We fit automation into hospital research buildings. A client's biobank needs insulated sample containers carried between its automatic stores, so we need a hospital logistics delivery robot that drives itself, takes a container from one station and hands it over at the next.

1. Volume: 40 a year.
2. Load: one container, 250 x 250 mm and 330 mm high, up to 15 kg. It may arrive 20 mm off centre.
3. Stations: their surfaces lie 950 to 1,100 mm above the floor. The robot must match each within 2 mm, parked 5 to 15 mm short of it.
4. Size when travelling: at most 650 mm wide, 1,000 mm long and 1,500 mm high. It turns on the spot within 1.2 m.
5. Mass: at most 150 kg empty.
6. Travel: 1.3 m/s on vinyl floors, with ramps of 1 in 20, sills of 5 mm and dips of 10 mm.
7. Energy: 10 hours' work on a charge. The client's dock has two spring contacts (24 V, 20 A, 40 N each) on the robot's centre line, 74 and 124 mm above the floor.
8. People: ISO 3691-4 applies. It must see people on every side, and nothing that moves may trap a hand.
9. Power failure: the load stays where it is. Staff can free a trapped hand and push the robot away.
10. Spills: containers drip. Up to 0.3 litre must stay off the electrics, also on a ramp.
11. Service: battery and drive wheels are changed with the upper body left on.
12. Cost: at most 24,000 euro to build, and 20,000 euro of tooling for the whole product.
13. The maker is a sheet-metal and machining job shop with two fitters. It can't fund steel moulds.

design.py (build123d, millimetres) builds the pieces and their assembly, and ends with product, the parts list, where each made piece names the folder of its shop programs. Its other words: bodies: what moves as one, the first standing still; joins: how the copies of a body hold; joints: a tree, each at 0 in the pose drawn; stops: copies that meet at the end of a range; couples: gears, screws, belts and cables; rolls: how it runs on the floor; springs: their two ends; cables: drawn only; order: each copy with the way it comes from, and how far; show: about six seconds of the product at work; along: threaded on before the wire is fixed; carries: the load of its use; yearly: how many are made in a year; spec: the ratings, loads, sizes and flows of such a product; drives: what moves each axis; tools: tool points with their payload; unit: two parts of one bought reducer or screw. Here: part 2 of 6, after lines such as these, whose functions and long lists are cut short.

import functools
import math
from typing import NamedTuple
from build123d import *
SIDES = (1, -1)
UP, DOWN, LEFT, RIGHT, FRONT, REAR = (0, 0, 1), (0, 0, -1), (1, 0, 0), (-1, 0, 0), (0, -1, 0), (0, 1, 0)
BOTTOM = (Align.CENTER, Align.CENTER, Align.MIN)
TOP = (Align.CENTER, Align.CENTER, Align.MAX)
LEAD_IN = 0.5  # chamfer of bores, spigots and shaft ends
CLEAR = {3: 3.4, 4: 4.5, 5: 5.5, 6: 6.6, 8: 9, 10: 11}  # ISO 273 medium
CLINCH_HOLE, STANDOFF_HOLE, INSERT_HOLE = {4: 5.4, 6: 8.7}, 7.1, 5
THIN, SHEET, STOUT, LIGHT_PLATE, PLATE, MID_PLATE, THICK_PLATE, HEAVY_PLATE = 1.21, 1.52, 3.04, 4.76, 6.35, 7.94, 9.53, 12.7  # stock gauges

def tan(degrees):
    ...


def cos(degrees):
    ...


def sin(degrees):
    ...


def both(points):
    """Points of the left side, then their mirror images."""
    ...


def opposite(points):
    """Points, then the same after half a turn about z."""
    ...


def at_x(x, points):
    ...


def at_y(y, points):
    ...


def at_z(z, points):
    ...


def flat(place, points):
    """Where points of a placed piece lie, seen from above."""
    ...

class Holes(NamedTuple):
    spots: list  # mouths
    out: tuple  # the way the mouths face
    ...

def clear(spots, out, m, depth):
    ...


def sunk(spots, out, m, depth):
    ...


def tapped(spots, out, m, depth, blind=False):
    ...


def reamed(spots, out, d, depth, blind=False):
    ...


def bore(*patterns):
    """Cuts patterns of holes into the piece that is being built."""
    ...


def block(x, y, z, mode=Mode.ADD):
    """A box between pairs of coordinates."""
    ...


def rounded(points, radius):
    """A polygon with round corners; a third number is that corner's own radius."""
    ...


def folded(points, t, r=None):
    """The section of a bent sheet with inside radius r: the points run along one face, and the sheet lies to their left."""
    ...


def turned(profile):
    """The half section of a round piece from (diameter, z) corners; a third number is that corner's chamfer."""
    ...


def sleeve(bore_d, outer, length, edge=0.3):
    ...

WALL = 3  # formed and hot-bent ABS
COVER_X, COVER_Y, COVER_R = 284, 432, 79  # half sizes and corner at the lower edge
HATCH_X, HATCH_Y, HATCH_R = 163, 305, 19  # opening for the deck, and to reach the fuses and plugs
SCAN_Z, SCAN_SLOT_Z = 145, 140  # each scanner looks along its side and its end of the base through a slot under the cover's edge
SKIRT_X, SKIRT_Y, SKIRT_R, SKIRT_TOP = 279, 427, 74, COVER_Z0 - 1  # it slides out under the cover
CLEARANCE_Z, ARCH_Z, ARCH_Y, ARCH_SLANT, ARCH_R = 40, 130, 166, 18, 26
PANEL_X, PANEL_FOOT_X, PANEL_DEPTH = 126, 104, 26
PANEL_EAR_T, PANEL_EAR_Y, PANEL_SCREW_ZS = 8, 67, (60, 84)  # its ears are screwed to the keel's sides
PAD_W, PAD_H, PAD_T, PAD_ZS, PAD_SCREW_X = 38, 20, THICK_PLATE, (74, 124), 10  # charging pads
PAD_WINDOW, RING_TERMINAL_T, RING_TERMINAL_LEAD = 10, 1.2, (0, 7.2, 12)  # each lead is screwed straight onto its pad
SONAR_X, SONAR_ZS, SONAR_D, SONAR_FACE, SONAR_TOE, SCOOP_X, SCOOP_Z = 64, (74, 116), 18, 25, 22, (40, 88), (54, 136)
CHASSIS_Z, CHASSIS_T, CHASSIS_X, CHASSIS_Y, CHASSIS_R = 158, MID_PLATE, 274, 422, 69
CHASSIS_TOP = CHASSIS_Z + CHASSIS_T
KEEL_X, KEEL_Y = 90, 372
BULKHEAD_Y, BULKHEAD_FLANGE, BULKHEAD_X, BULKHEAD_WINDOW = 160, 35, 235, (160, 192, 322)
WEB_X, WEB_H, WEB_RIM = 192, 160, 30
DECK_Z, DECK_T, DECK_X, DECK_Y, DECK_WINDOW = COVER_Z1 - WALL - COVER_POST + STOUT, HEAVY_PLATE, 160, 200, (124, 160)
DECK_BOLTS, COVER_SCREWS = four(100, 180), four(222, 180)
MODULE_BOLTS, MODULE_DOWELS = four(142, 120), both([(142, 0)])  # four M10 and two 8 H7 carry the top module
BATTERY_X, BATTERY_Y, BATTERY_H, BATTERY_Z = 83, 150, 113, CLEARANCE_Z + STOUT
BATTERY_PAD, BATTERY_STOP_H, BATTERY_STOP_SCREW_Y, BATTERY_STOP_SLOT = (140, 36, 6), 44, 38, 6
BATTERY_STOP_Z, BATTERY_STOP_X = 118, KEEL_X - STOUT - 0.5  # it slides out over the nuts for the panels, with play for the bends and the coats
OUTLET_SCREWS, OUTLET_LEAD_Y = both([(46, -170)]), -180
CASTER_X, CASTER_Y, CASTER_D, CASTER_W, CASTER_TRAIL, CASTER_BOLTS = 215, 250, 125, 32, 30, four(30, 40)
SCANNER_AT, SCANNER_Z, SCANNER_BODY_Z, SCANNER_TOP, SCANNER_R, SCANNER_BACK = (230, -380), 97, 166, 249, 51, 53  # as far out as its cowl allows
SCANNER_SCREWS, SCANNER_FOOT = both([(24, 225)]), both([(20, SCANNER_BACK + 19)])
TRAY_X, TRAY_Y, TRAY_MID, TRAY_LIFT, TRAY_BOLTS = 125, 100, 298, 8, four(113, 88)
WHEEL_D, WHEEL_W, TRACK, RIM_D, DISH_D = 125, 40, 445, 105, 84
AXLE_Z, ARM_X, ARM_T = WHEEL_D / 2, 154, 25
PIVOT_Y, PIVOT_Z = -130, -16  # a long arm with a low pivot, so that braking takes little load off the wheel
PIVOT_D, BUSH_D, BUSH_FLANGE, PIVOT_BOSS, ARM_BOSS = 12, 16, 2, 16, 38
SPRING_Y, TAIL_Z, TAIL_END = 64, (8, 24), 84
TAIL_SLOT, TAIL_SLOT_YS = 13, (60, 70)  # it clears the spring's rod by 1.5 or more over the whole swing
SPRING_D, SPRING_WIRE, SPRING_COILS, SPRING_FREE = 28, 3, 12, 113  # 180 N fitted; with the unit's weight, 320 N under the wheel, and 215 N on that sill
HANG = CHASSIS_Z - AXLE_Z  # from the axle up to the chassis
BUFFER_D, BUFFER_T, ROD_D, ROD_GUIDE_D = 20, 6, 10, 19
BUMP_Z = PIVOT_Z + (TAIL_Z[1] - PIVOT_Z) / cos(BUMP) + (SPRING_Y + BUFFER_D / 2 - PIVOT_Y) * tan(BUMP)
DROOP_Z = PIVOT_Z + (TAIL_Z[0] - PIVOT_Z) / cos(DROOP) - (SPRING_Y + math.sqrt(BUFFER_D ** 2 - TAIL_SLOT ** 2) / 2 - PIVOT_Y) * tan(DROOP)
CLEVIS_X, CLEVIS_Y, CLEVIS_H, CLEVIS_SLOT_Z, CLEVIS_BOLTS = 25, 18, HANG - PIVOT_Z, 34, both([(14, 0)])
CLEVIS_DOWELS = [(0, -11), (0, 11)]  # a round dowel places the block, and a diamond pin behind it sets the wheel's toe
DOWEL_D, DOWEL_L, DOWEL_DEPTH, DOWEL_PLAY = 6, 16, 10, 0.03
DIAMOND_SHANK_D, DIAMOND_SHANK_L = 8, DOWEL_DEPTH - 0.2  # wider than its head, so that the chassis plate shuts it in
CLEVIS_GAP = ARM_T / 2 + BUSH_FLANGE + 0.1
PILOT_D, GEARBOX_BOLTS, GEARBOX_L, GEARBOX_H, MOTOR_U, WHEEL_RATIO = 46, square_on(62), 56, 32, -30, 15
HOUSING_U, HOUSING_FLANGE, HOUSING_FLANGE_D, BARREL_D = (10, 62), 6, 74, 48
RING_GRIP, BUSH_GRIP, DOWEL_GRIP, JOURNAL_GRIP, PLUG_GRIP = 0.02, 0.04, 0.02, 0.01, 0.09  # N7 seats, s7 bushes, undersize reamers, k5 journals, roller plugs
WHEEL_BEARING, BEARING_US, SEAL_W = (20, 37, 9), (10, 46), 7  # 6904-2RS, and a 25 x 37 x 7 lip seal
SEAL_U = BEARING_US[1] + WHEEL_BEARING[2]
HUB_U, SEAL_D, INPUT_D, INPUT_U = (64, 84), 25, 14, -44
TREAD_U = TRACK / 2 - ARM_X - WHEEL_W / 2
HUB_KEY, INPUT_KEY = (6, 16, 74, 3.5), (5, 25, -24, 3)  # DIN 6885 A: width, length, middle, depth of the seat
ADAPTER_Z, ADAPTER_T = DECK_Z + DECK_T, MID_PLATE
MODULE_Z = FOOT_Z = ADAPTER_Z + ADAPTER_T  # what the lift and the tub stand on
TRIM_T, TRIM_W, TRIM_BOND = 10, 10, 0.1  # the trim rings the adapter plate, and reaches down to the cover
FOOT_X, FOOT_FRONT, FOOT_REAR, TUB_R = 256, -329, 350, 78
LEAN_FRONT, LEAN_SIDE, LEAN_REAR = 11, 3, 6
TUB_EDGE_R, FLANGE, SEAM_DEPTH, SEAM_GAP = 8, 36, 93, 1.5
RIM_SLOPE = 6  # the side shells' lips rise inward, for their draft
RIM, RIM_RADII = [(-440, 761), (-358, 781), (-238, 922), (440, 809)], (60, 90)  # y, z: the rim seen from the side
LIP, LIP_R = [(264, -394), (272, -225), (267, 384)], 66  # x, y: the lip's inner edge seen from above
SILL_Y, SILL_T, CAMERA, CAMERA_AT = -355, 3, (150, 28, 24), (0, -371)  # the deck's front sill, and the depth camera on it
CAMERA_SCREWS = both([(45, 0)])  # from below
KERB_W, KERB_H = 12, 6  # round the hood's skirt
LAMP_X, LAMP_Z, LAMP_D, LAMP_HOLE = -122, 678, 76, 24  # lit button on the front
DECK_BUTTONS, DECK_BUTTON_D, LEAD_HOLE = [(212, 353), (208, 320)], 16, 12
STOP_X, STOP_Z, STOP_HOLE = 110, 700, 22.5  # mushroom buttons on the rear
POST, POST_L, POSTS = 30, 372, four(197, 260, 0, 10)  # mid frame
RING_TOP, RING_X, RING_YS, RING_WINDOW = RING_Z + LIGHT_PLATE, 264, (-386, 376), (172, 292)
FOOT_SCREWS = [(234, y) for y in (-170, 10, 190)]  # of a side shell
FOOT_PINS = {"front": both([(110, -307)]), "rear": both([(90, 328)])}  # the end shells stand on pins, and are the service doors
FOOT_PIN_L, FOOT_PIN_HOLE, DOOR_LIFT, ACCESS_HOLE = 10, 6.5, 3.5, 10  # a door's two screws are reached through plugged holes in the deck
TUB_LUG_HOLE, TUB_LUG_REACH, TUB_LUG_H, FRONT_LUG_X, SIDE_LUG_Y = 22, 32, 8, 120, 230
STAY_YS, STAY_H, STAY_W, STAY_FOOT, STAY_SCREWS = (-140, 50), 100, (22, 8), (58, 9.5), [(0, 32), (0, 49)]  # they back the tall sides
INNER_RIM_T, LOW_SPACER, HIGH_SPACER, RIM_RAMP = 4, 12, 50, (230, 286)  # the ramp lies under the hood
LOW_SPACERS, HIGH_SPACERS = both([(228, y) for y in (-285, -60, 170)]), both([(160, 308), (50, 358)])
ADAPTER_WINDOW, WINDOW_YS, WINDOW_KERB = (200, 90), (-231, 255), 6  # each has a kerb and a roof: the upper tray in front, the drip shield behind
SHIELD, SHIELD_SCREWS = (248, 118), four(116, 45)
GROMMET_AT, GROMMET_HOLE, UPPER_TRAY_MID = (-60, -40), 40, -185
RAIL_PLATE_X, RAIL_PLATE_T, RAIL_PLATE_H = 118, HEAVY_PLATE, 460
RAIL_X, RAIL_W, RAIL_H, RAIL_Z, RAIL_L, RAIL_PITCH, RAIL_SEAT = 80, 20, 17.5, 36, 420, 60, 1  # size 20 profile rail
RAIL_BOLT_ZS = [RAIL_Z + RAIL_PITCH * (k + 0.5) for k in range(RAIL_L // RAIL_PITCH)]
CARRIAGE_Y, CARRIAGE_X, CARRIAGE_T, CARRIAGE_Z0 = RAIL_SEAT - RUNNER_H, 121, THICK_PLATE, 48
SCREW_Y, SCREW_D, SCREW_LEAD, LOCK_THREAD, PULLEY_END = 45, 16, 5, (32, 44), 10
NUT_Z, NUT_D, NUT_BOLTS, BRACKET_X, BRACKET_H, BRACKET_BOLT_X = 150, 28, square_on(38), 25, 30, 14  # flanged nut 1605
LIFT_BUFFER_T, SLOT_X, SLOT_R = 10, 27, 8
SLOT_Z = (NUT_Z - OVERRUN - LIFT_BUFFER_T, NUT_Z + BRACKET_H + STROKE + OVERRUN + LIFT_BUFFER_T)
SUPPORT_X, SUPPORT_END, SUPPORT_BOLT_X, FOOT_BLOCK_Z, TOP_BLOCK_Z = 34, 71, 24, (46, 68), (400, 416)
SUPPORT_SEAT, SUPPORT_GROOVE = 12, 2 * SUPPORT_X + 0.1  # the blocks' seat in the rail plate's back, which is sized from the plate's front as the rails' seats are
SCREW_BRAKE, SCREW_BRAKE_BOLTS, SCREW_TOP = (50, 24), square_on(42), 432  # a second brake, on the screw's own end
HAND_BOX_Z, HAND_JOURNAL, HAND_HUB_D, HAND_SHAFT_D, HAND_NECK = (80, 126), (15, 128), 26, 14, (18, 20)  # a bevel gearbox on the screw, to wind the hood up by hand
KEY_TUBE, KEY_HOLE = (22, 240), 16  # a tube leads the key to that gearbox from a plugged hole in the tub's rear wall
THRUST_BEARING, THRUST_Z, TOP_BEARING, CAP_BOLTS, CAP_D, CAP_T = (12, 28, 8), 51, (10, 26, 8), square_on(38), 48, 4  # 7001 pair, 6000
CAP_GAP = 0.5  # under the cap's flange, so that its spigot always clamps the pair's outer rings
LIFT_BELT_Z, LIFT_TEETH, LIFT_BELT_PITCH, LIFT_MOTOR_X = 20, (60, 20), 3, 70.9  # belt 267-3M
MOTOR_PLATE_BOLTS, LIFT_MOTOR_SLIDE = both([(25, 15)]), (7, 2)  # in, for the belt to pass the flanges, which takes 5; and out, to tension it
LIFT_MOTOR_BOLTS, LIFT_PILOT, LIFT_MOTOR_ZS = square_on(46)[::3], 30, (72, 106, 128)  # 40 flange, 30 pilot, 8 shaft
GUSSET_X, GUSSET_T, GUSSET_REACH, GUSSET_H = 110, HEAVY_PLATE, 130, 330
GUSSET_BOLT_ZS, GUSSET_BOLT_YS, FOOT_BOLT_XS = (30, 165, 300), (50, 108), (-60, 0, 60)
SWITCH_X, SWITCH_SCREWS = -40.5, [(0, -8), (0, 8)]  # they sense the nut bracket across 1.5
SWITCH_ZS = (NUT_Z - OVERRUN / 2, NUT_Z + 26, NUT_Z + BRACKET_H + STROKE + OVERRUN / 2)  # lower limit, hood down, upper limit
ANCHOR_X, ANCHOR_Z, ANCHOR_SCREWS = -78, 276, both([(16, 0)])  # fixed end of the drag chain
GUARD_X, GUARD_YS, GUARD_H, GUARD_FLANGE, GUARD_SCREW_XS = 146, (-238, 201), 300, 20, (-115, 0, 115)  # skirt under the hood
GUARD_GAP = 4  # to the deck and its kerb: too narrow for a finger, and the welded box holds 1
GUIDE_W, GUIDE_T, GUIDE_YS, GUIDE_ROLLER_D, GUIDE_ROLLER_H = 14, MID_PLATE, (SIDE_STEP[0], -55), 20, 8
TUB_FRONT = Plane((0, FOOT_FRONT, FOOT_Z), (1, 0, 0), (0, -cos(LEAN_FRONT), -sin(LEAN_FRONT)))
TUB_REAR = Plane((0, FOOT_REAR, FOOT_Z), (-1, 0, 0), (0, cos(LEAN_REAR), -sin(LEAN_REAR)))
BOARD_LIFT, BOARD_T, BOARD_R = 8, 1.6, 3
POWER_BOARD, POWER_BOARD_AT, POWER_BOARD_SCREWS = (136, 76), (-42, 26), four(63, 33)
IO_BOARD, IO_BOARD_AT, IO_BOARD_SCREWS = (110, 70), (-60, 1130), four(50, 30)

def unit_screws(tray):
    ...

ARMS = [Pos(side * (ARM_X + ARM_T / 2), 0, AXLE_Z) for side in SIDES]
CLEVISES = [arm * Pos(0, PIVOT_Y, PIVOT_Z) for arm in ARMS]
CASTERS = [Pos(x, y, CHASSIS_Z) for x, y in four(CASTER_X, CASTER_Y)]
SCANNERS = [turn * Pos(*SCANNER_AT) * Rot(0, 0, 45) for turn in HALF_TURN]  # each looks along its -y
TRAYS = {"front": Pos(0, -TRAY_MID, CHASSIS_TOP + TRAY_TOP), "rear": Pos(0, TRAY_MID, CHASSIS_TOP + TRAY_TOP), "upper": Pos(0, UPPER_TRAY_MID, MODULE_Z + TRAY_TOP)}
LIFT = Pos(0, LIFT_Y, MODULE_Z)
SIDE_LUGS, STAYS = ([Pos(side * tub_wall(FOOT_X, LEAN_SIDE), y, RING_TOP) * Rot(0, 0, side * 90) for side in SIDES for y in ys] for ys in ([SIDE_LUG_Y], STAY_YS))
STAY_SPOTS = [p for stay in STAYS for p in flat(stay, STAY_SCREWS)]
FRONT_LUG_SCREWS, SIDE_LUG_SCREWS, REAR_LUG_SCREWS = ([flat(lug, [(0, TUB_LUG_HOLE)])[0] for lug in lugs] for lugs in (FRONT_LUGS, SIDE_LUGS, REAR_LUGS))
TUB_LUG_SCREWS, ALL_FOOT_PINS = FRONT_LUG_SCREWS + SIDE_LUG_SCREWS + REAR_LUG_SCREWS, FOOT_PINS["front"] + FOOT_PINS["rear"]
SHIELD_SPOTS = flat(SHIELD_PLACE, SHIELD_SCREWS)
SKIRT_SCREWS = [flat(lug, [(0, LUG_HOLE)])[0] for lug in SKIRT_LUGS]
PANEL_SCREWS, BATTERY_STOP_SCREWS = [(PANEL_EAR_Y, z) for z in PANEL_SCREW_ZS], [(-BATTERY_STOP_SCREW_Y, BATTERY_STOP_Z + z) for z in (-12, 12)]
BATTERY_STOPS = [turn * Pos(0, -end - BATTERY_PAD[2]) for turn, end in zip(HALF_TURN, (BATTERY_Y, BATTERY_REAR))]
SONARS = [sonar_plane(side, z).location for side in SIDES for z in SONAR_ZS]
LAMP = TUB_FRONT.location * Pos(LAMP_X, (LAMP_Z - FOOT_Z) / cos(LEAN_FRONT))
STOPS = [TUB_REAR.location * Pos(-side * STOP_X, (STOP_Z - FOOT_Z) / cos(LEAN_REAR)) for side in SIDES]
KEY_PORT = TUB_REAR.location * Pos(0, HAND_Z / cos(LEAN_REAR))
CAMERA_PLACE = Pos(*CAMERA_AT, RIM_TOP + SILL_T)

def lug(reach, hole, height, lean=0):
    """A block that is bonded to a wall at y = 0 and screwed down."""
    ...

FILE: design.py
@functools.cache
def end_panel():
    """The low panel between the casters, with two scoops for the ultrasonic heads. Its face is y = 0."""
    side = [(PANEL_FOOT_X, CLEARANCE_Z, 12), (PANEL_X, SCAN_SLOT_Z, 6)]
    with BuildPart() as panel:
        with BuildSketch(Plane.XZ) as pan:
            add(rounded(side + both(side)[:1:-1], 0))
        extrude(amount=-PANEL_DEPTH)
        fillet(panel.faces().sort_by(Axis.Y)[0].edges(), 2)
        with BuildSketch(Plane.XZ.offset(-WALL)):
            add(pan.sketch_local)
            offset(amount=-WALL)
        extrude(amount=-PANEL_DEPTH, mode=Mode.SUBTRACT)
        for x in (KEEL_X, -KEEL_X - PANEL_EAR_T):
            with BuildSketch(Plane.YZ.offset(x)):
                low, high, tip = PANEL_SCREW_ZS[0] - 10, PANEL_SCREW_ZS[1] + 10, PANEL_EAR_Y + 9
                add(rounded([(WALL, CLEARANCE_Z + WALL, 0), (PANEL_DEPTH, CLEARANCE_Z + WALL, 0), (tip, low), (tip, high), (WALL, ARCH_Z, 0)], 5))
            extrude(amount=PANEL_EAR_T)
        for grow, mode in ((WALL, Mode.ADD), (0, Mode.SUBTRACT)):
            inner, outer = SCOOP_X[0] - grow, SCOOP_X[1] + grow / sin(SONAR_TOE)
            with BuildSketch(Plane.XY.offset(SCOOP_Z[0] - grow)):
                for s in SIDES:
                    add(rounded([(s * inner, 0), (s * outer, 0), (s * inner, (outer - inner) * tan(SONAR_TOE))], 0))
            extrude(amount=SCOOP_Z[1] - SCOOP_Z[0] + 2 * grow, mode=mode)
        with Locations(*SONARS):
            Cylinder(SONAR_D / 2 + 0.15, 4 * WALL, align=TOP, mode=Mode.SUBTRACT)
        bore(*[Holes(at_x(side * (KEEL_X + PANEL_EAR_T), PANEL_SCREWS), (side, 0, 0), 4.8, PANEL_EAR_T) for side in SIDES])
    return panel.part


PAD_SCREWS = [(side * PAD_SCREW_X, z) for z in PAD_ZS for side in SIDES]


def make_front_panel():
    with BuildPart() as panel:
        add(end_panel())
        for z in PAD_ZS:
            with BuildSketch(Plane.XZ), Locations((0, z)):
                RectangleRounded(PAD_W + 7, PAD_H + 7, 5)
            extrude(amount=-PAD_T - WALL)
            with BuildSketch(Plane.XZ), Locations((0, z)):
                RectangleRounded(PAD_W + 0.8, PAD_H + 0.8, 3)
            extrude(amount=1 - PAD_T, mode=Mode.SUBTRACT)
            with BuildSketch(Plane.XZ), Locations((0, z)):
                RectangleRounded(PAD_WINDOW, PAD_H, 3)
            extrude(amount=-PAD_T - WALL, mode=Mode.SUBTRACT)
        bore(Holes(at_y(PAD_T + WALL, PAD_SCREWS), REAR, 4.8, 2 * WALL))
    return panel.part


def make_rear_panel():
    with BuildPart() as panel:
        add(end_panel())
    return panel.part


PAD_HOLES = [tapped([(k * PAD_SCREW_X, 0, 0) for k in (-1, 0, 1)], DOWN, 4, 5, True)]


def make_charging_pad():
    with BuildPart() as pad:
        with BuildSketch():
            RectangleRounded(PAD_W, PAD_H, 3)
        extrude(amount=PAD_T)
        bore(*PAD_HOLES)
    return pad.part


# ================================================================ base: chassis
CASTER_SPOTS = [p for caster in CASTERS for p in flat(caster, CASTER_BOLTS)]
CLEVIS_SPOTS = [p for clevis in CLEVISES for p in flat(clevis, CLEVIS_BOLTS)]
CLEVIS_DOWEL_SPOTS = [p for clevis in CLEVISES for p in flat(clevis, CLEVIS_DOWELS)]
ROD_SPOTS = [flat(arm, [(0, SPRING_Y)])[0] for arm in ARMS]
CHASSIS_HOLES = [
    tapped(at_z(CHASSIS_T, CASTER_SPOTS), UP, 8, CHASSIS_T),
    tapped(at_z(CHASSIS_T, opposite(flat(SCANNERS[0], SCANNER_FOOT) + flat(TRAYS["front"], TRAY_BOLTS))), UP, 5, CHASSIS_T),
    tapped(at_z(CHASSIS_T, SKIRT_SCREWS), UP, 4, CHASSIS_T),
    reamed(at_z(0, CLEVIS_DOWEL_SPOTS), DOWN, DOWEL_D + DOWEL_PLAY, CHASSIS_T),
    clear(at_z(CHASSIS_T, CLEVIS_SPOTS + ROD_SPOTS), UP, 8, CHASSIS_T)]


def make_chassis_plate():
    with BuildPart() as chassis:
        with BuildSketch() as plan:
            RectangleRounded(2 * CHASSIS_X, 2 * CHASSIS_Y, CHASSIS_R)
            with Locations(*SCANNERS), Locations((0, -SCANNER_R)):
                SlotCenterToCenter(2 * SCANNER_R, 2 * SCANNER_R + 2, rotation=90, mode=Mode.SUBTRACT)
            fillet([v for v in plan.vertices() if v.X * v.Y < 0 and (abs(v.X) > CHASSIS_X - 3 or abs(v.Y) > CHASSIS_Y - 3)], 2.5)
            RectangleRounded(2 * KEEL_X - 24, 2 * BATTERY_Y - 50, 12, mode=Mode.SUBTRACT)  # the battery's heat rises through it
            RectangleRounded(2 * (ARM_X + 5), 96, 8, mode=Mode.SUBTRACT)  # the two motors stand up through it
            with Locations((0, -TRAY_MID + 26), (0, TRAY_MID - 26)):
                RectangleRounded(2 * KEEL_X - 24, 2 * TRAY_Y, 12, mode=Mode.SUBTRACT)
            with Locations(*both([(TRACK / 2, 0)])):
                RectangleRounded(46, 250, 20, mode=Mode.SUBTRACT)
        extrude(amount=CHASSIS_T)
        bore(*CHASSIS_HOLES)
    return chassis.part


KEEL_HOLES = [sunk(at_z(0, OUTLET_SCREWS), DOWN, 4, STOUT)]


def make_keel():
    """The channel under the chassis plate: it stiffens it, and the battery slides into it from the rear."""
    depth = CHASSIS_Z - CLEARANCE_Z
    with BuildPart() as keel:
        with BuildSketch(Plane.XZ):
            add(folded([(-KEEL_X, depth), (-KEEL_X, 0), (KEEL_X, 0), (KEEL_X, depth)], STOUT))
        extrude(amount=KEEL_Y, both=True)
        with BuildSketch(), Locations((0, -260), (0, 260)):
            RectangleRounded(110, 150, 20)
        extrude(amount=STOUT, mode=Mode.SUBTRACT)
        with BuildSketch(Plane.YZ):
            with Locations(*both([(SKIRT_Y - y, z - CLEARANCE_Z) for y, z in PANEL_SCREWS])):
                Circle(CLINCH_HOLE[4] / 2)
            with Locations(*[(flat(stop, [(0, y)])[0][1], z - CLEARANCE_Z) for stop in BATTERY_STOPS for y, z in BATTERY_STOP_SCREWS]):
                SlotCenterToCenter(BATTERY_STOP_SLOT, CLEAR[4])
        extrude(amount=KEEL_X, both=True, mode=Mode.SUBTRACT)
        bore(*KEEL_HOLES)
    return keel.part


BULKHEAD_H = DECK_Z - CHASSIS_TOP
BULKHEAD_HOLES = [Holes(at_z(BULKHEAD_H, [(x, y - BULKHEAD_Y) for x, y in spots[2:]]), UP, d, STOUT) for spots, d in ((DECK_BOLTS, CLINCH_HOLE[6]), (COVER_SCREWS, STANDOFF_HOLE))]


def make_bulkhead():
    half, low, high = BULKHEAD_WINDOW
    with BuildPart() as bulkhead:
        with BuildSketch(Plane.YZ):
            add(folded([(BULKHEAD_FLANGE, BULKHEAD_H), (0, BULKHEAD_H), (0, 0)], STOUT))
        extrude(amount=BULKHEAD_X, both=True)
        with BuildSketch(Plane.XZ), Locations((0, (low + high) / 2 - CHASSIS_TOP)):
            RectangleRounded(2 * half, high - low, 20)
        extrude(amount=-STOUT, mode=Mode.SUBTRACT)
        bore(*BULKHEAD_HOLES)
    return bulkhead.part


def make_side_web():
    """It braces the two bulkheads against braking."""
    with BuildPart() as web:
        with BuildSketch(Plane.YZ), Locations((0, WEB_H / 2)):
            Rectangle(2 * BULKHEAD_Y, WEB_H)
            RectangleRounded(2 * (BULKHEAD_Y - WEB_RIM), WEB_H - 2 * WEB_RIM, 20, mode=Mode.SUBTRACT)
        extrude(amount=STOUT)
    return web.part


DECK_HOLES = [sunk(at_z(DECK_T, DECK_BOLTS), UP, 6, DECK_T), tapped(at_z(DECK_T, MODULE_BOLTS), UP, 10, DECK_T), reamed(at_z(DECK_T, MODULE_DOWELS), UP, 8 - DOWEL_GRIP, DECK_T)]


def make_deck():
    with BuildPart() as deck:
        with BuildSketch():
            RectangleRounded(2 * DECK_X, 2 * DECK_Y, HATCH_R - 3)
            RectangleRounded(2 * DECK_WINDOW[0], 2 * DECK_WINDOW[1], 8, mode=Mode.SUBTRACT)
        extrude(amount=DECK_T)
        bore(*DECK_HOLES)
    return deck.part


def make_battery_pad():
    with BuildPart() as pad:
        with BuildSketch():
            RectangleRounded(*BATTERY_PAD[:2], 4)
        extrude(amount=BATTERY_PAD[2])
    return pad.part


def make_battery_stop():
    """It is pushed against the battery and clamped in the keel's slots."""
    half, end = BATTERY_STOP_X, BATTERY_STOP_SCREW_Y + 10
    with BuildPart() as stop:
        with BuildSketch(Plane.XY.offset(BATTERY_STOP_Z)):
            add(folded([(half, -end), (half, 0), (-half, 0), (-half, -end)], STOUT))
        extrude(amount=BATTERY_STOP_H / 2, both=True)
        bore(*[Holes(at_x(side * half, BATTERY_STOP_SCREWS), (side, 0, 0), CLINCH_HOLE[4], STOUT) for side in SIDES])
    return stop.part


def make_scanner_bracket():
    top = SCANNER_SCREWS[0][1] + 12 - CHASSIS_TOP
    with BuildPart() as bracket:
        with BuildSketch(Plane.YZ):
            add(folded([(SCANNER_BACK, top), (SCANNER_BACK, 0), (SCANNER_BACK + 29, 0)], STOUT))
        extrude(amount=34, both=True)
        fillet(bracket.edges().filter_by(Axis.Y).group_by(Axis.Z)[-1], 6)
        bore(clear(at_z(STOUT, SCANNER_FOOT), UP, 5, STOUT), clear(at_y(SCANNER_BACK, [(x, z - CHASSIS_TOP) for x, z in SCANNER_SCREWS]), FRONT, 5, STOUT))
    return bracket.part


POWER_BOARD_SPOTS = flat(Pos(*POWER_BOARD_AT), POWER_BOARD_SCREWS)
TRAY_HOLES = {name: [clear(at_z(0, TRAY_BOLTS), UP, 5, LIGHT_PLATE), tapped(at_z(0, unit_screws(name)), UP, 4, LIGHT_PLATE)] for name in TRAYS}
TRAY_HOLES["rear"].append(tapped(at_z(0, POWER_BOARD_SPOTS), UP, 3, LIGHT_PLATE))


def tray(name):
    """The electrics are wired on these on the bench; they carry the units' heat away."""
    with BuildPart() as part:
        with BuildSketch():
            RectangleRounded(2 * TRAY_X, 2 * TRAY_Y, 10)
        extrude(amount=-LIGHT_PLATE)
        bore(*TRAY_HOLES[name])
    return part.part


def make_front_tray():
    return tray("front")


def make_rear_tray():
    return tray("rear")


def make_upper_tray():
    return tray("upper")


def bare_board(size, screws):
    with BuildPart() as board:
        with BuildSketch():
            RectangleRounded(*size, BOARD_R)
        extrude(amount=BOARD_T)
        bore(Holes(at_z(BOARD_T, screws), UP, 3.2, BOARD_T))
    return board.part


def make_power_board():
    return bare_board(POWER_BOARD, POWER_BOARD_SCREWS)


def make_io_board():
    return bare_board(IO_BOARD, IO_BOARD_SCREWS)


# ================================================================ base: drive units
ARM_HOLES = [clear(at_x(ARM_T / 2, GEARBOX_BOLTS), LEFT, 5, ARM_T)]
ARM_BORES = [((0, 0), PILOT_D), ((PIVOT_Y, PIVOT_Z), BUSH_D)]


def arm_outline():
    with BuildSketch() as outline:
        nose, waist, low, high = PIVOT_Y - PIVOT_BOSS, -ARM_BOSS + 8, PIVOT_Z - PIVOT_BOSS, PIVOT_Z + PIVOT_BOSS
        add(rounded([(nose, low, 14), (PIVOT_Y + 25, low, 30), (waist, -ARM_BOSS, 20), (ARM_BOSS, -ARM_BOSS, 16), (ARM_BOSS, TAIL_Z[0], 8), (TAIL_END, TAIL_Z[0], 3),
                     (TAIL_END, TAIL_Z[1], 3), (ARM_BOSS, TAIL_Z[1], 8), (ARM_BOSS, ARM_BOSS, 5), (waist, ARM_BOSS, 20), (PIVOT_Y + 25, high, 30), (nose, high, 14)], 0))
    return outline.sketch


def make_drive_arm():
    with BuildPart() as arm:
        with BuildSketch(Plane.YZ):
            add(arm_outline())
        extrude(amount=ARM_T / 2, both=True)
        for (y, z), d in ARM_BORES:
            bore(*[reamed([(side * ARM_T / 2, y, z)], (side, 0, 0), d, ARM_T) for side in SIDES])
        bore(*ARM_HOLES)
        with BuildSketch(Plane.XY.offset(TAIL_Z[0])), Locations((0, sum(TAIL_SLOT_YS) / 2)):
            SlotCenterToCenter(TAIL_SLOT_YS[1] - TAIL_SLOT_YS[0], TAIL_SLOT, rotation=90)
        extrude(amount=TAIL_Z[1] - TAIL_Z[0], mode=Mode.SUBTRACT)
    return arm.part


CLEVIS_HOLES = [reamed([(CLEVIS_X, 0, 0)], LEFT, PIVOT_D, 2 * CLEVIS_X), tapped(at_z(CLEVIS_H, CLEVIS_BOLTS), UP, 8, 16, True),
                *[reamed([spot], UP, d - DOWEL_GRIP, DOWEL_DEPTH, True) for spot, d in zip(at_z(CLEVIS_H, CLEVIS_DOWELS), (DOWEL_D, DIAMOND_SHANK_D))]]


def clevis_outline():
    leg = [(CLEVIS_GAP, CLEVIS_SLOT_Z, 10), (CLEVIS_GAP, -CLEVIS_Y, 1), (CLEVIS_X, -CLEVIS_Y, 3), (CLEVIS_X, CLEVIS_H, 1)]
    return rounded(leg + both(leg)[:3:-1], 0)


def make_pivot_block():
    with BuildPart() as clevis:
        with BuildSketch(Plane.XZ):
            add(clevis_outline())
        extrude(amount=CLEVIS_Y, both=True)
        bore(*CLEVIS_HOLES)
    return clevis.part


PIN_D, PIN_GROOVE, PIN_HEAD = PIVOT_D - 0.04, (9, 2 * CLEVIS_X + 0.2, 1.15), (18, 3)  # groove for DIN 6799 9
PIN_L = 2 * CLEVIS_X + 5


def make_pivot_pin():
    with BuildPart() as pin:
        revolve(turned([(0, -PIN_HEAD[1]), (PIN_HEAD[0], -PIN_HEAD[1], LEAD_IN), (PIN_HEAD[0], 0), (PIN_D, 0), (PIN_D, PIN_L, 1), (0, PIN_L)]), Axis.Z)
        d, z, w = PIN_GROOVE
        revolve(turned([(d, z), (PIVOT_D, z), (PIVOT_D, z + w), (d, z + w)]), Axis.Z, mode=Mode.SUBTRACT)
    return pin.part


HOUSING_HOLES = [clear(at_z(ARM_T + HOUSING_FLANGE, GEARBOX_BOLTS), UP, 5, HOUSING_FLANGE)]
HOUSING_SHOULDER_D = 32


def make_bearing_housing():
    (start, end), seat, width, spigot = HOUSING_U, WHEEL_BEARING[1] - RING_GRIP, WHEEL_BEARING[2], PILOT_D - 0.04
    with BuildPart() as housing:
        revolve(turned([(seat, start, LEAD_IN), (spigot, start, LEAD_IN), (spigot, ARM_T), (HOUSING_FLANGE_D, ARM_T, LEAD_IN), (HOUSING_FLANGE_D, ARM_T + HOUSING_FLANGE, LEAD_IN),
                        (BARREL_D, ARM_T + HOUSING_FLANGE), (BARREL_D, end, LEAD_IN), (seat, end, LEAD_IN), (seat, BEARING_US[1]), (HOUSING_SHOULDER_D, BEARING_US[1]),
                        (HOUSING_SHOULDER_D, start + width), (seat, start + width)]), Axis.Z)
        bore(*HOUSING_HOLES)
    return housing.part


COLLAR_D, COLLAR_U, SHAFT_END = 25, 5, HUB_U[1] - 0.5
SHAFT_HOLES = [tapped([(0, 0, SHAFT_END)], UP, 6, 14, True)]


def make_wheel_shaft():
    d = WHEEL_BEARING[0]
    with BuildPart() as shaft:
        revolve(turned([(0, INPUT_U), (INPUT_D - 0.02, INPUT_U, LEAD_IN), (INPUT_D - 0.02, COLLAR_U), (COLLAR_D, COLLAR_U), (COLLAR_D, BEARING_US[0]), (d, BEARING_US[0]),
                        (d, SHAFT_END, LEAD_IN), (0, SHAFT_END)]), Axis.Z)
        for (width, length, middle, depth), size in ((HUB_KEY, d), (INPUT_KEY, INPUT_D)):
            with BuildSketch(Plane.YZ.offset(size / 2 - depth)), Locations((0, middle)):
                SlotOverall(length, width, rotation=90)
            extrude(amount=width, mode=Mode.SUBTRACT)
        bore(*SHAFT_HOLES)
    return shaft.part


SLEEVES = {"bearing spacer": (20.1, 25, BEARING_US[1] - BEARING_US[0] - WHEEL_BEARING[2]), "seal sleeve": (20.05, SEAL_D, HUB_U[0] - SEAL_U),
           "hub washer": (CLEAR[6], 32, 3), "screw spacer": (12.1, 16, THRUST_Z - LOCK_THREAD[1] + 2), "guide roller": (5.1, GUIDE_ROLLER_D, GUIDE_ROLLER_H)}  # bore, outside, length


def ring(name):
    with BuildPart() as part:
        revolve(turned(sleeve(*SLEEVES[name])), Axis.Z)
    return part.part


def make_bearing_spacer():
    return ring("bearing spacer")


def make_seal_sleeve():
    return ring("seal sleeve")


def make_hub_washer():
    return ring("hub washer")


HUB_BORE, HUB_RIM_D, HUB_KEYWAY = WHEEL_BEARING[0] + 0.02, RIM_D + 0.2, 12.8

def make_wheel_hub():
    inner, outer = TREAD_U, TREAD_U + WHEEL_W
    with BuildPart() as hub:
        revolve(turned([(HUB_BORE, HUB_U[0], LEAD_IN), (DISH_D, HUB_U[0]), (DISH_D, inner, 1), (HUB_RIM_D, inner, 1), (HUB_RIM_D, outer, 1), (DISH_D, outer, 1), (DISH_D, HUB_U[1]),
                        (HUB_BORE, HUB_U[1], LEAD_IN)]), Axis.Z)
        block((0, HUB_KEYWAY), (-HUB_KEY[0] / 2, HUB_KEY[0] / 2), HUB_U, Mode.SUBTRACT)
    return hub.part


def make_drive_spring():
    with BuildPart() as spring:
        Cylinder(SPRING_D / 2, HANG - TAIL_Z[1], align=BOTTOM)
        Cylinder(SPRING_D / 2 - SPRING_WIRE, HANG - TAIL_Z[1], align=BOTTOM, mode=Mode.SUBTRACT)
    return spring.part


ROD_SHOULDER, ROD_NECK = BUMP_Z + BUFFER_T, DROOP_Z - BUFFER_T
ROD_END, ROD_RELIEF = ROD_NECK - 14, (6.4, 2)
ROD_HOLES = [tapped([(0, 0, HANG)], UP, 8, 16, True)]


def make_spring_rod():
    """It guides the spring, and carries a buffer over and under the arm's tail. Its lower end is M8."""
    root, relief = ROD_RELIEF
    with BuildPart() as rod:
        revolve(turned([(0, ROD_END), (8, ROD_END, 0.8), (8, ROD_NECK - relief), (root, ROD_NECK - relief), (root, ROD_NECK), (ROD_D, ROD_NECK), (ROD_D, ROD_SHOULDER),
                        (ROD_GUIDE_D, ROD_SHOULDER, LEAD_IN), (ROD_GUIDE_D, HANG, LEAD_IN), (0, HANG)]), Axis.Z)
        bore(*ROD_HOLES)
    return rod.part


def make_arm_buffer():
    with BuildPart() as buffer:
        Cylinder(BUFFER_D / 2, BUFFER_T, align=BOTTOM)
        bore(Holes([(0, 0, BUFFER_T)], UP, ROD_D + 0.1, BUFFER_T))
    return buffer.part


# ================================================================ tub
TUB_WALLS = [Plane((0, 0, FOOT_Z), z_dir=DOWN), TUB_FRONT, TUB_REAR, *[Plane((side * FOOT_X, 0, FOOT_Z), z_dir=(side * cos(LEAN_SIDE), 0, -sin(LEAN_SIDE))) for side in SIDES]]
# A shell's own frame has z out of its wall. The side shells' origins lie where their two seam planes and the foot meet.
TUB_LEFT = Plane(TUB_WALLS[3].offset(-TUB_R).intersect(TUB_FRONT.offset(-SEAM_DEPTH)).intersect(TUB_WALLS[0]), TUB_FRONT.z_dir.cross(TUB_WALLS[3].z_dir), TUB_WALLS[3].z_dir)
TUB_RIGHT = Plane(*[(-v.X, v.Y, v.Z) for v in (TUB_LEFT.origin, TUB_LEFT.x_dir, TUB_LEFT.z_dir)])
REAR_SEAM = [(FOOT_X - TUB_R - SEAM_GAP + y * cos(LEAN_REAR) * tan(LEAN_SIDE), y) for y in (-15, 480)]
REAR_RIM_LIFT = (LIP[1][0] - FOOT_X - (RIM[-1][1] - FOOT_Z) * tan(LEAN_SIDE) + TUB_R) * tan(RIM_SLOPE)


def tub_body(inset=0, slope=0, lift=0, planes=TUB_WALLS):
    """The tub as a closed solid, so far inside its outer face, with its rim sloped from the left side or lifted."""
    with BuildPart() as body:
        block((-COVER_Y, COVER_Y), (-COVER_Y - 50, COVER_Y + 50), (FOOT_Z - 20, 1020))
        for plane in planes:
            split(bisect_by=plane.offset(-inset), keep=Keep.BOTTOM)
        fillet([e for e in body.edges() if abs(e.tangent_at().Z) > 0.5], TUB_R - inset)
        with BuildSketch(Plane.YZ.shift_origin((0, 0, lift)).offset(LIP[1][0])) as above:
            Polygon(*RIM, (RIM[-1][0] + 60, 1100), (RIM[0][0] - 60, 1100), align=None)
            for corner, radius in zip(RIM[1:], RIM_RADII):
                fillet(above.vertices().sort_by_distance((*corner, 0))[0], radius)
            if inset:
                offset(amount=inset, kind=Kind.INTERSECTION)
        extrude(amount=3 * FOOT_X, dir=(1, 0, -tan(slope)), both=True, mode=Mode.SUBTRACT)
        walls = [f for f in body.faces() if abs(f.normal_at().Z) < 0.3]
        fillet([e for f in walls for e in f.edges() if e.bounding_box().size.Z < 200], TUB_EDGE_R - inset)
    return body.part


def lip_outline(gap=0):
    with BuildSketch() as outline:
        edge = [(x - gap, y - math.copysign(gap, y), r) for (x, y), r in zip(LIP, (max(LIP_R - gap, 0), 0, max(LIP_R - gap, 0)))]
        add(rounded(edge + both(edge)[:2:-1], 0))
    return outline.sketch


def foot_outline(inset=0):
    with BuildSketch() as outline:
        with Locations((0, (FOOT_FRONT + FOOT_REAR) / 2)):
            RectangleRounded(2 * (FOOT_X - inset), FOOT_REAR - FOOT_FRONT - 2 * inset, max(TUB_R - inset, 1))
    return outline.sketch


def tub_shell(slope=0, lift=0):
    """The whole tub, before it is parted: a lip at the rim and a flange at the foot."""
    with BuildPart() as shell:
        add(tub_body(0, slope, lift))
        add(tub_body(WALL, slope, lift), mode=Mode.SUBTRACT)
        with BuildSketch(Plane.XY.offset(RIM[0][1] - 2)):
            add(lip_outline())
        extrude(amount=300, mode=Mode.SUBTRACT)
        with BuildSketch(Plane.XY.offset(FOOT_Z)):
            add(foot_outline(FLANGE))
        extrude(amount=2 * WALL, both=True, mode=Mode.SUBTRACT)
    return shell.part


def lying(frame, spots, out, d):
    """Holes through the tub's wall, in the frame of one of its shells."""
    return Holes([tuple(frame.to_local_coords(Vector(p))) for p in spots], tuple(frame.to_local_coords(frame.origin + Vector(out))), d, WALL)


TUB_HOLES = {
    "front": [lying(TUB_FRONT, at_z(FOOT_Z, FOOT_PINS["front"]), DOWN, FOOT_PIN_HOLE), lying(TUB_FRONT, [LAMP.position], TUB_FRONT.z_dir, LAMP_HOLE + 0.5)],
    "side": [lying(TUB_LEFT, at_z(FOOT_Z, FOOT_SCREWS), DOWN, 5)],
    "rear": [lying(TUB_REAR, at_z(FOOT_Z, FOOT_PINS["rear"]), DOWN, FOOT_PIN_HOLE), lying(TUB_REAR, [stop.position for stop in STOPS], TUB_REAR.z_dir, STOP_HOLE),
             lying(TUB_REAR, [KEY_PORT.position], TUB_REAR.z_dir, KEY_HOLE)]}


def make_tub_front():
    with BuildPart() as shell:
        add(TUB_FRONT.to_local_coords(tub_shell()))
        split(bisect_by=Plane.XY.offset(SEAM_GAP - SEAM_DEPTH + TUB_R * sin(LEAN_FRONT) * sin(LEAN_SIDE)), keep=Keep.TOP)  # the side shells are trimmed square to their own walls
        bore(*TUB_HOLES["front"])
    return shell.part


@functools.cache
def make_tub_left():
    with BuildPart() as shell:
        add(TUB_LEFT.to_local_coords(tub_shell(slope=RIM_SLOPE)))
        for seam in (Plane.XY, Plane.XZ):
            split(bisect_by=seam, keep=Keep.TOP)
        bore(*TUB_HOLES["side"])
    return shell.part


def make_tub_right():
    with BuildPart() as shell:
        mirror(make_tub_left(), Plane.XZ)
    return shell.part


def make_tub_rear():
    with BuildPart() as shell:
        add(TUB_REAR.to_local_coords(tub_shell(lift=REAR_RIM_LIFT)))
        with BuildSketch():
            Polygon(*REAR_SEAM, *both(REAR_SEAM)[:1:-1], align=None)
        extrude(amount=SEAM_DEPTH, both=True, mode=Mode.INTERSECT)
        bore(*TUB_HOLES["rear"])
    return shell.part


def make_front_lug():
    return lug(TUB_LUG_REACH, TUB_LUG_HOLE, TUB_LUG_H, LEAN_FRONT)


def make_side_lug():
    return lug(TUB_LUG_REACH, TUB_LUG_HOLE, TUB_LUG_H, LEAN_SIDE)


def make_rear_lug():
    return lug(TUB_LUG_REACH, TUB_LUG_HOLE, TUB_LUG_H, LEAN_REAR)


STAY_HOLES = [clear(at_z(STAY_FOOT[1], STAY_SCREWS), UP, 4, STAY_FOOT[1])]


def make_side_stay():
    """It is bonded to a side shell at y = 0, and screwed to the frame ring."""
    (reach, foot), (root, tip), lean = STAY_FOOT, STAY_W, STAY_H * tan(LEAN_SIDE)
    with BuildPart() as stay:
        with BuildSketch(Plane.YZ):
            add(rounded([(0, 0, 0), (reach, 0, 0), (reach, foot, 3), (root, foot), (tip - lean, STAY_H), (-lean, STAY_H, 0)], 5))
        extrude(amount=HEAVY_PLATE / 2, both=True)
        bore(*STAY_HOLES)
    return stay.part


def band(inner, outer, height):
    """A closed flat ring between two outlines."""
    with BuildPart() as part:
        with BuildSketch():
            add(outer)
            add(inner, mode=Mode.SUBTRACT)
        extrude(amount=height)
    return part.part


def band_round(width, length, r, wide, height):
    """The same, round an opening."""
    return band(RectangleRounded(width, length, r), RectangleRounded(width + 2 * wide, length + 2 * wide, r + wide), height)


def make_trim():
    """The dark blue line at the tub's foot."""
    return band(foot_outline(TRIM_W), foot_outline(), TRIM_T)


DECK_SLOT, DECK_SLOT_Y = (2 * (GUARD_X + GUARD_GAP), GUARD_YS[1] - GUARD_YS[0] + 2 * GUARD_GAP, 5), sum(GUARD_YS) / 2  # under the hood


def sill_holes(z):
    return [Holes(at_z(z, spots), DOWN, d, INNER_RIM_T) for spots, d in ((flat(CAMERA_PLACE, CAMERA_SCREWS), 5), ([CAMERA_AT], LEAD_HOLE), (FRONT_LUG_SCREWS, ACCESS_HOLE))]


def make_inner_rim():
    """The black deck inside the tub's rim: one sheet without a seam, which ramps up under the hood's rear. The hood's skirt rises through it."""
    with BuildPart() as rim:
        with BuildSketch(Plane.YZ):
            add(folded([(-COVER_Y, LOW_SPACER), (RIM_RAMP[0], LOW_SPACER), (RIM_RAMP[1], HIGH_SPACER), (COVER_Y, HIGH_SPACER)], INNER_RIM_T, 32))
        extrude(amount=COVER_X, both=True)
        with BuildSketch():
            add(lip_outline(1.2))
            with Locations((0, DECK_SLOT_Y)):
                RectangleRounded(*DECK_SLOT, mode=Mode.SUBTRACT)
            with Locations(*[flat(stay, [(0, 0)])[0] for stay in STAYS]):
                RectangleRounded(2 * STAY_W[0] + 6, HEAVY_PLATE + 3, 3, mode=Mode.SUBTRACT)
        extrude(amount=2 * HIGH_SPACER, mode=Mode.INTERSECT)
        bore(Holes(at_z(LOW_SPACER, LOW_SPACERS), DOWN, 5, INNER_RIM_T), *sill_holes(LOW_SPACER),
             *[Holes(at_z(HIGH_SPACER, spots), DOWN, d, INNER_RIM_T) for spots, d in ((HIGH_SPACERS, 5), (DECK_BUTTONS, DECK_BUTTON_D + 0.4), (REAR_LUG_SCREWS, ACCESS_HOLE))])
    return rim.part


def make_deck_sill():
    """The strip along the deck's front. It stiffens the deck under the camera."""
    with BuildPart() as sill:
        with BuildSketch():
            add(lip_outline(1.2))
            split(bisect_by=Plane.XZ.offset(-SILL_Y), keep=Keep.TOP)
        extrude(amount=SILL_T)
        bore(*sill_holes(0))
    return sill.part


def make_deck_kerb():
    """It stands all round the slot for the hood's skirt, and keeps a spill on the deck away from the electrics under it."""
    return band_round(*DECK_SLOT, KERB_W, KERB_H)


# ================================================================ mid frame
LIFT_FOOT_BOLTS = flat(LIFT, [(x, RAIL_PLATE_T / 2) for x in FOOT_BOLT_XS] + both([(GUSSET_X, y) for y in GUSSET_BOLT_YS]))
ADAPTER_HOLES = [clear(at_z(ADAPTER_T, MODULE_BOLTS), UP, 10, ADAPTER_T), sunk(at_z(0, POSTS), DOWN, 8, ADAPTER_T), clear(at_z(ADAPTER_T, LIFT_FOOT_BOLTS), UP, 6, ADAPTER_T),
                 reamed(at_z(0, MODULE_DOWELS), DOWN, 8.2, ADAPTER_T), tapped(at_z(ADAPTER_T, both(FOOT_SCREWS) + SHIELD_SPOTS), UP, 4, ADAPTER_T),
                 reamed(at_z(ADAPTER_T, ALL_FOOT_PINS), UP, DOWEL_D - DOWEL_GRIP, ADAPTER_T),
                 tapped(at_z(ADAPTER_T, flat(TRAYS["upper"], TRAY_BOLTS)), UP, 5, ADAPTER_T), Holes(at_z(ADAPTER_T, [GROMMET_AT]), UP, GROMMET_HOLE, ADAPTER_T)]
WINDOW_R = 20


def make_adapter_plate():
    """The tub's floor. What runs down inside the tub leaves through the seams between its shells, over the trim."""
    with BuildPart() as adapter:
        with BuildSketch():
            add(foot_outline(TRIM_W + TRIM_BOND))
            with Locations(*[(0, y) for y in WINDOW_YS]):
                RectangleRounded(*ADAPTER_WINDOW, WINDOW_R, mode=Mode.SUBTRACT)
        extrude(amount=ADAPTER_T)
        bore(*ADAPTER_HOLES)
    return adapter.part


def make_window_kerb():
    return band_round(*ADAPTER_WINDOW, WINDOW_R, WINDOW_KERB, KERB_H)


def make_drip_shield():
    """It roofs the window over the motor controller and the power board, and lets their warm air out under its edge."""
    with BuildPart() as shield:
        with BuildSketch():
            RectangleRounded(*SHIELD, 8)
        extrude(amount=SHEET)
        bore(clear(at_z(SHEET, SHIELD_SCREWS), UP, 4, SHEET))
    return shield.part


def post_section():
    """A 30 x 30 slotted profile, slot 8."""
    half = POST / 2
    side = [(half, 1.5 - half), (half, -4.1), (half - 2.2, -4.1), (half - 2.2, -8.2), (half - 4.6, -8.2), (6, -3.8), (6, 3.8), (half - 4.6, 8.2), (half - 2.2, 8.2), (half - 2.2, 4.1),
            (half, 4.1), (half, half - 1.5)]
    return [(x * cos(a) - y * sin(a), x * sin(a) + y * cos(a)) for a in range(0, 360, 90) for x, y in side]


POST_CORE = 6.8
POST_HOLES = [tapped([(0, 0, z)], way, 8, 20, True) for z, way in ((0, DOWN), (POST_L, UP))]


def make_post():
    with BuildPart() as post:
        with BuildSketch():
            Polygon(*post_section(), align=None)
            Circle(POST_CORE / 2, mode=Mode.SUBTRACT)
        extrude(amount=POST_L)
        bore(*POST_HOLES)
    return post.part


RING_GROMMETS = [*DECK_BUTTONS, CAMERA_AT]
RING_HOLES = [clear(at_z(LIGHT_PLATE, POSTS), UP, 8, LIGHT_PLATE), tapped(at_z(LIGHT_PLATE, TUB_LUG_SCREWS + STAY_SPOTS + LOW_SPACERS + HIGH_SPACERS), UP, 4, LIGHT_PLATE),
              Holes(at_z(LIGHT_PLATE, RING_GROMMETS), UP, LEAD_HOLE, LIGHT_PLATE),
              Holes(at_z(LIGHT_PLATE, both(FOOT_SCREWS)), UP, 14, LIGHT_PLATE)]  # the driver reaches the side shells' feet through these


def make_frame_ring():
    with BuildPart() as frame:
        with BuildSketch():
            with Locations((0, sum(RING_YS) / 2)):
                RectangleRounded(2 * RING_X, RING_YS[1] - RING_YS[0], TUB_R - 6)
            with Locations((0, -20)):
                RectangleRounded(2 * RING_WINDOW[0], 2 * RING_WINDOW[1] + 40, 30, mode=Mode.SUBTRACT)
        extrude(amount=LIGHT_PLATE)
        bore(*RING_HOLES)
    return frame.part


# ================================================================ lift
RAIL_BOLTS = both([(RAIL_X, z) for z in RAIL_BOLT_ZS])
SUPPORT_BOLTS = [(side * SUPPORT_BOLT_X, sum(zs) / 2) for zs in (FOOT_BLOCK_Z, TOP_BLOCK_Z, HAND_BOX_Z) for side in SIDES]
GUSSET_BOLTS = both([(GUSSET_X, z) for z in GUSSET_BOLT_ZS])
SWITCH_SPOTS = [(SWITCH_X + x, z0 + z) for z0 in SWITCH_ZS for x, z in SWITCH_SCREWS]
ANCHOR_SPOTS = [(ANCHOR_X + x, ANCHOR_Z + z) for x, z in ANCHOR_SCREWS]
RAIL_PLATE_HOLES = [tapped(at_y(0, RAIL_BOLTS), FRONT, 5, RAIL_PLATE_T), clear(at_y(0, SUPPORT_BOLTS + GUSSET_BOLTS), FRONT, 6, RAIL_PLATE_T),
                    tapped(at_y(RAIL_PLATE_T, SWITCH_SPOTS), REAR, 3, 7, True), tapped(at_y(RAIL_PLATE_T, ANCHOR_SPOTS), REAR, 4, 8, True),
                    tapped(at_z(0, [(x, RAIL_PLATE_T / 2) for x in FOOT_BOLT_XS]), DOWN, 6, 14, True)]
RAIL_GROOVE = RAIL_W + 0.2


def rail_plate_blank():
    with BuildPart() as blank:
        with BuildSketch(Plane.XZ):
            add(rounded([(-RAIL_PLATE_X, 0, 0), (RAIL_PLATE_X, 0, 0), (RAIL_PLATE_X, RAIL_PLATE_H), (-RAIL_PLATE_X, RAIL_PLATE_H)], 10))
            with Locations((0, sum(SLOT_Z) / 2)):
                RectangleRounded(2 * SLOT_X, SLOT_Z[1] - SLOT_Z[0], SLOT_R, mode=Mode.SUBTRACT)
        extrude(amount=-RAIL_PLATE_T)
    return blank.part


def make_rail_plate():
    with BuildPart() as rail_plate:
        add(rail_plate_blank())
        for side in SIDES:  # seats with shoulders for the rails
            block((side * RAIL_X - RAIL_GROOVE / 2, side * RAIL_X + RAIL_GROOVE / 2), (0, RAIL_SEAT), (0, RAIL_PLATE_H), Mode.SUBTRACT)
        block((-SUPPORT_GROOVE / 2, SUPPORT_GROOVE / 2), (SUPPORT_SEAT, RAIL_PLATE_T), (0, RAIL_PLATE_H), Mode.SUBTRACT)  # and one for both of the screw's blocks
        bore(*RAIL_PLATE_HOLES)
    return rail_plate.part


GUSSET_HOLES = [tapped(at_y(RAIL_PLATE_T, [(0, z) for z in GUSSET_BOLT_ZS]), FRONT, 6, 14, True), tapped(at_z(0, [(0, y) for y in GUSSET_BOLT_YS]), DOWN, 6, 14, True)]


def make_gusset():
    y = RAIL_PLATE_T
    with BuildPart() as gusset:
        with BuildSketch(Plane.YZ):
            add(rounded([(y, 0, 0), (GUSSET_REACH, 0, 0), (GUSSET_REACH, 28), (y + 26, GUSSET_H), (y, GUSSET_H, 0)], 8))
            add(rounded([(y + 26, 30), (GUSSET_REACH - 24, 30), (y + 26, GUSSET_H - 85)], 9), mode=Mode.SUBTRACT)
        extrude(amount=GUSSET_T / 2, both=True)
        bore(*GUSSET_HOLES)
    return gusset.part


def support_outline():
    """Of the screw's two bearing blocks and its hand gearbox, about the screw."""
    return rounded([(-SUPPORT_X, SUPPORT_SEAT - SCREW_Y, 0), (SUPPORT_X, SUPPORT_SEAT - SCREW_Y, 0), (SUPPORT_X, SUPPORT_END - SCREW_Y), (-SUPPORT_X, SUPPORT_END - SCREW_Y)], 10)


def support_holes(zs):
    return tapped(at_y(SUPPORT_SEAT - SCREW_Y, both([(SUPPORT_BOLT_X, (zs[1] - zs[0]) / 2)])), FRONT, 6, 15, True)


FOOT_BLOCK_H, TOP_BLOCK_H = FOOT_BLOCK_Z[1] - FOOT_BLOCK_Z[0], TOP_BLOCK_Z[1] - TOP_BLOCK_Z[0]
FOOT_SEAT, TOP_SEAT = (THRUST_BEARING[1], FOOT_BLOCK_Z[1] - THRUST_Z, 24), (TOP_BEARING[1] - RING_GRIP, TOP_BEARING[2], 22)  # diameter, depth, and the hole through
FOOT_BLOCK_HOLES = [tapped(at_z(FOOT_BLOCK_H, CAP_BOLTS), UP, 4, 10, True), tapped(at_z(0, MOTOR_PLATE_BOLTS), DOWN, 5, 12, True), support_holes(FOOT_BLOCK_Z)]
TOP_BLOCK_HOLES = [tapped(at_z(TOP_BLOCK_H, SCREW_BRAKE_BOLTS), UP, 3, 8, True), support_holes(TOP_BLOCK_Z)]


def bearing_seat(spot, out, seat, height):
    d, depth, through = seat
    return reamed([spot], out, d, depth), Holes([spot], out, through, height)


def make_foot_block():
    with BuildPart() as support:
        extrude(support_outline(), amount=FOOT_BLOCK_H)
        bore(*bearing_seat((0, 0, FOOT_BLOCK_H), UP, FOOT_SEAT, FOOT_BLOCK_H), *FOOT_BLOCK_HOLES)
    return support.part


def make_top_block():
    """The screw's upper end floats in its bearing. The screw's brake stands on it."""
    with BuildPart() as support:
        extrude(support_outline(), amount=TOP_BLOCK_H)
        bore(*bearing_seat((0, 0, 0), DOWN, TOP_SEAT, TOP_BLOCK_H), *TOP_BLOCK_HOLES)
    return support.part


CAP_SPIGOT, CAP_BORE = (THRUST_BEARING[1] - 0.1, FOOT_SEAT[1] - 2 * THRUST_BEARING[2] + CAP_GAP), 23
CAP_HOLES = [clear(at_z(CAP_T, CAP_BOLTS), UP, 4, CAP_T)]


def make_bearing_cap():
    d, depth = CAP_SPIGOT
    with BuildPart() as cap:
        revolve(turned([(CAP_BORE, -depth), (d, -depth, 0.3), (d, 0), (CAP_D, 0), (CAP_D, CAP_T, LEAD_IN), (CAP_BORE, CAP_T, LEAD_IN)]), Axis.Z)
        bore(*CAP_HOLES)
    return cap.part


def make_screw_spacer():
    return ring("screw spacer")


def make_key_tube():
    """It is bonded over the hand gearbox's neck."""
    d, length = KEY_TUBE
    with BuildPart() as guide:
        with BuildSketch():
            Circle(d / 2)
            Circle(HAND_NECK[0] / 2, mode=Mode.SUBTRACT)
        extrude(amount=length)
    return guide.part


MOTOR_PLATE_HOLES = [tapped(at_z(PLATE, flat(Pos(LIFT_MOTOR_X, 0), LIFT_MOTOR_BOLTS)), UP, 4, PLATE)]


def make_motor_plate():
    """It slides under the foot block to tension the belt."""
    inward, outward = LIFT_MOTOR_SLIDE
    with BuildPart() as motor_plate:
        with BuildSketch():
            add(rounded([(-SUPPORT_X - 6, -26), (LIFT_MOTOR_X + 26, -26), (LIFT_MOTOR_X + 26, 26), (-SUPPORT_X - 6, 26)], 6))
            with Locations(((inward - outward) / 2, 0)):
                SlotCenterToCenter(inward + outward, 24, mode=Mode.SUBTRACT)
                with Locations(*MOTOR_PLATE_BOLTS):
                    SlotCenterToCenter(inward + outward, CLEAR[5], mode=Mode.SUBTRACT)
            with Locations((LIFT_MOTOR_X, 0)):
                Circle(LIFT_PILOT / 2 + 0.2, mode=Mode.SUBTRACT)
        extrude(amount=PLATE)
        bore(*MOTOR_PLATE_HOLES)
    return motor_plate.part


NUT_BRACKET_BOLTS = both([(BRACKET_BOLT_X, BRACKET_H / 2)])
NUT_BRACKET_HOLES = [tapped(at_z(0, NUT_BOLTS), DOWN, 5, 12, True), tapped(at_y(CARRIAGE_Y - SCREW_Y, NUT_BRACKET_BOLTS), FRONT, 6, 18, True)]
NUT_BORE = NUT_D + 1  # the nut finds the screw's axis before its screws are tightened


def nut_bracket_outline():
    return rounded([(-BRACKET_X, CARRIAGE_Y - SCREW_Y, 1), (BRACKET_X, CARRIAGE_Y - SCREW_Y, 1), (BRACKET_X, BRACKET_X), (-BRACKET_X, BRACKET_X)], 10)


def make_nut_bracket():
    """It reaches from the carriage through the rail plate's slot to the ball nut."""
    with BuildPart() as bracket:
        extrude(nut_bracket_outline(), amount=BRACKET_H)
        bore(reamed([(0, 0, 0)], DOWN, NUT_BORE, BRACKET_H), *NUT_BRACKET_HOLES)
    return bracket.part
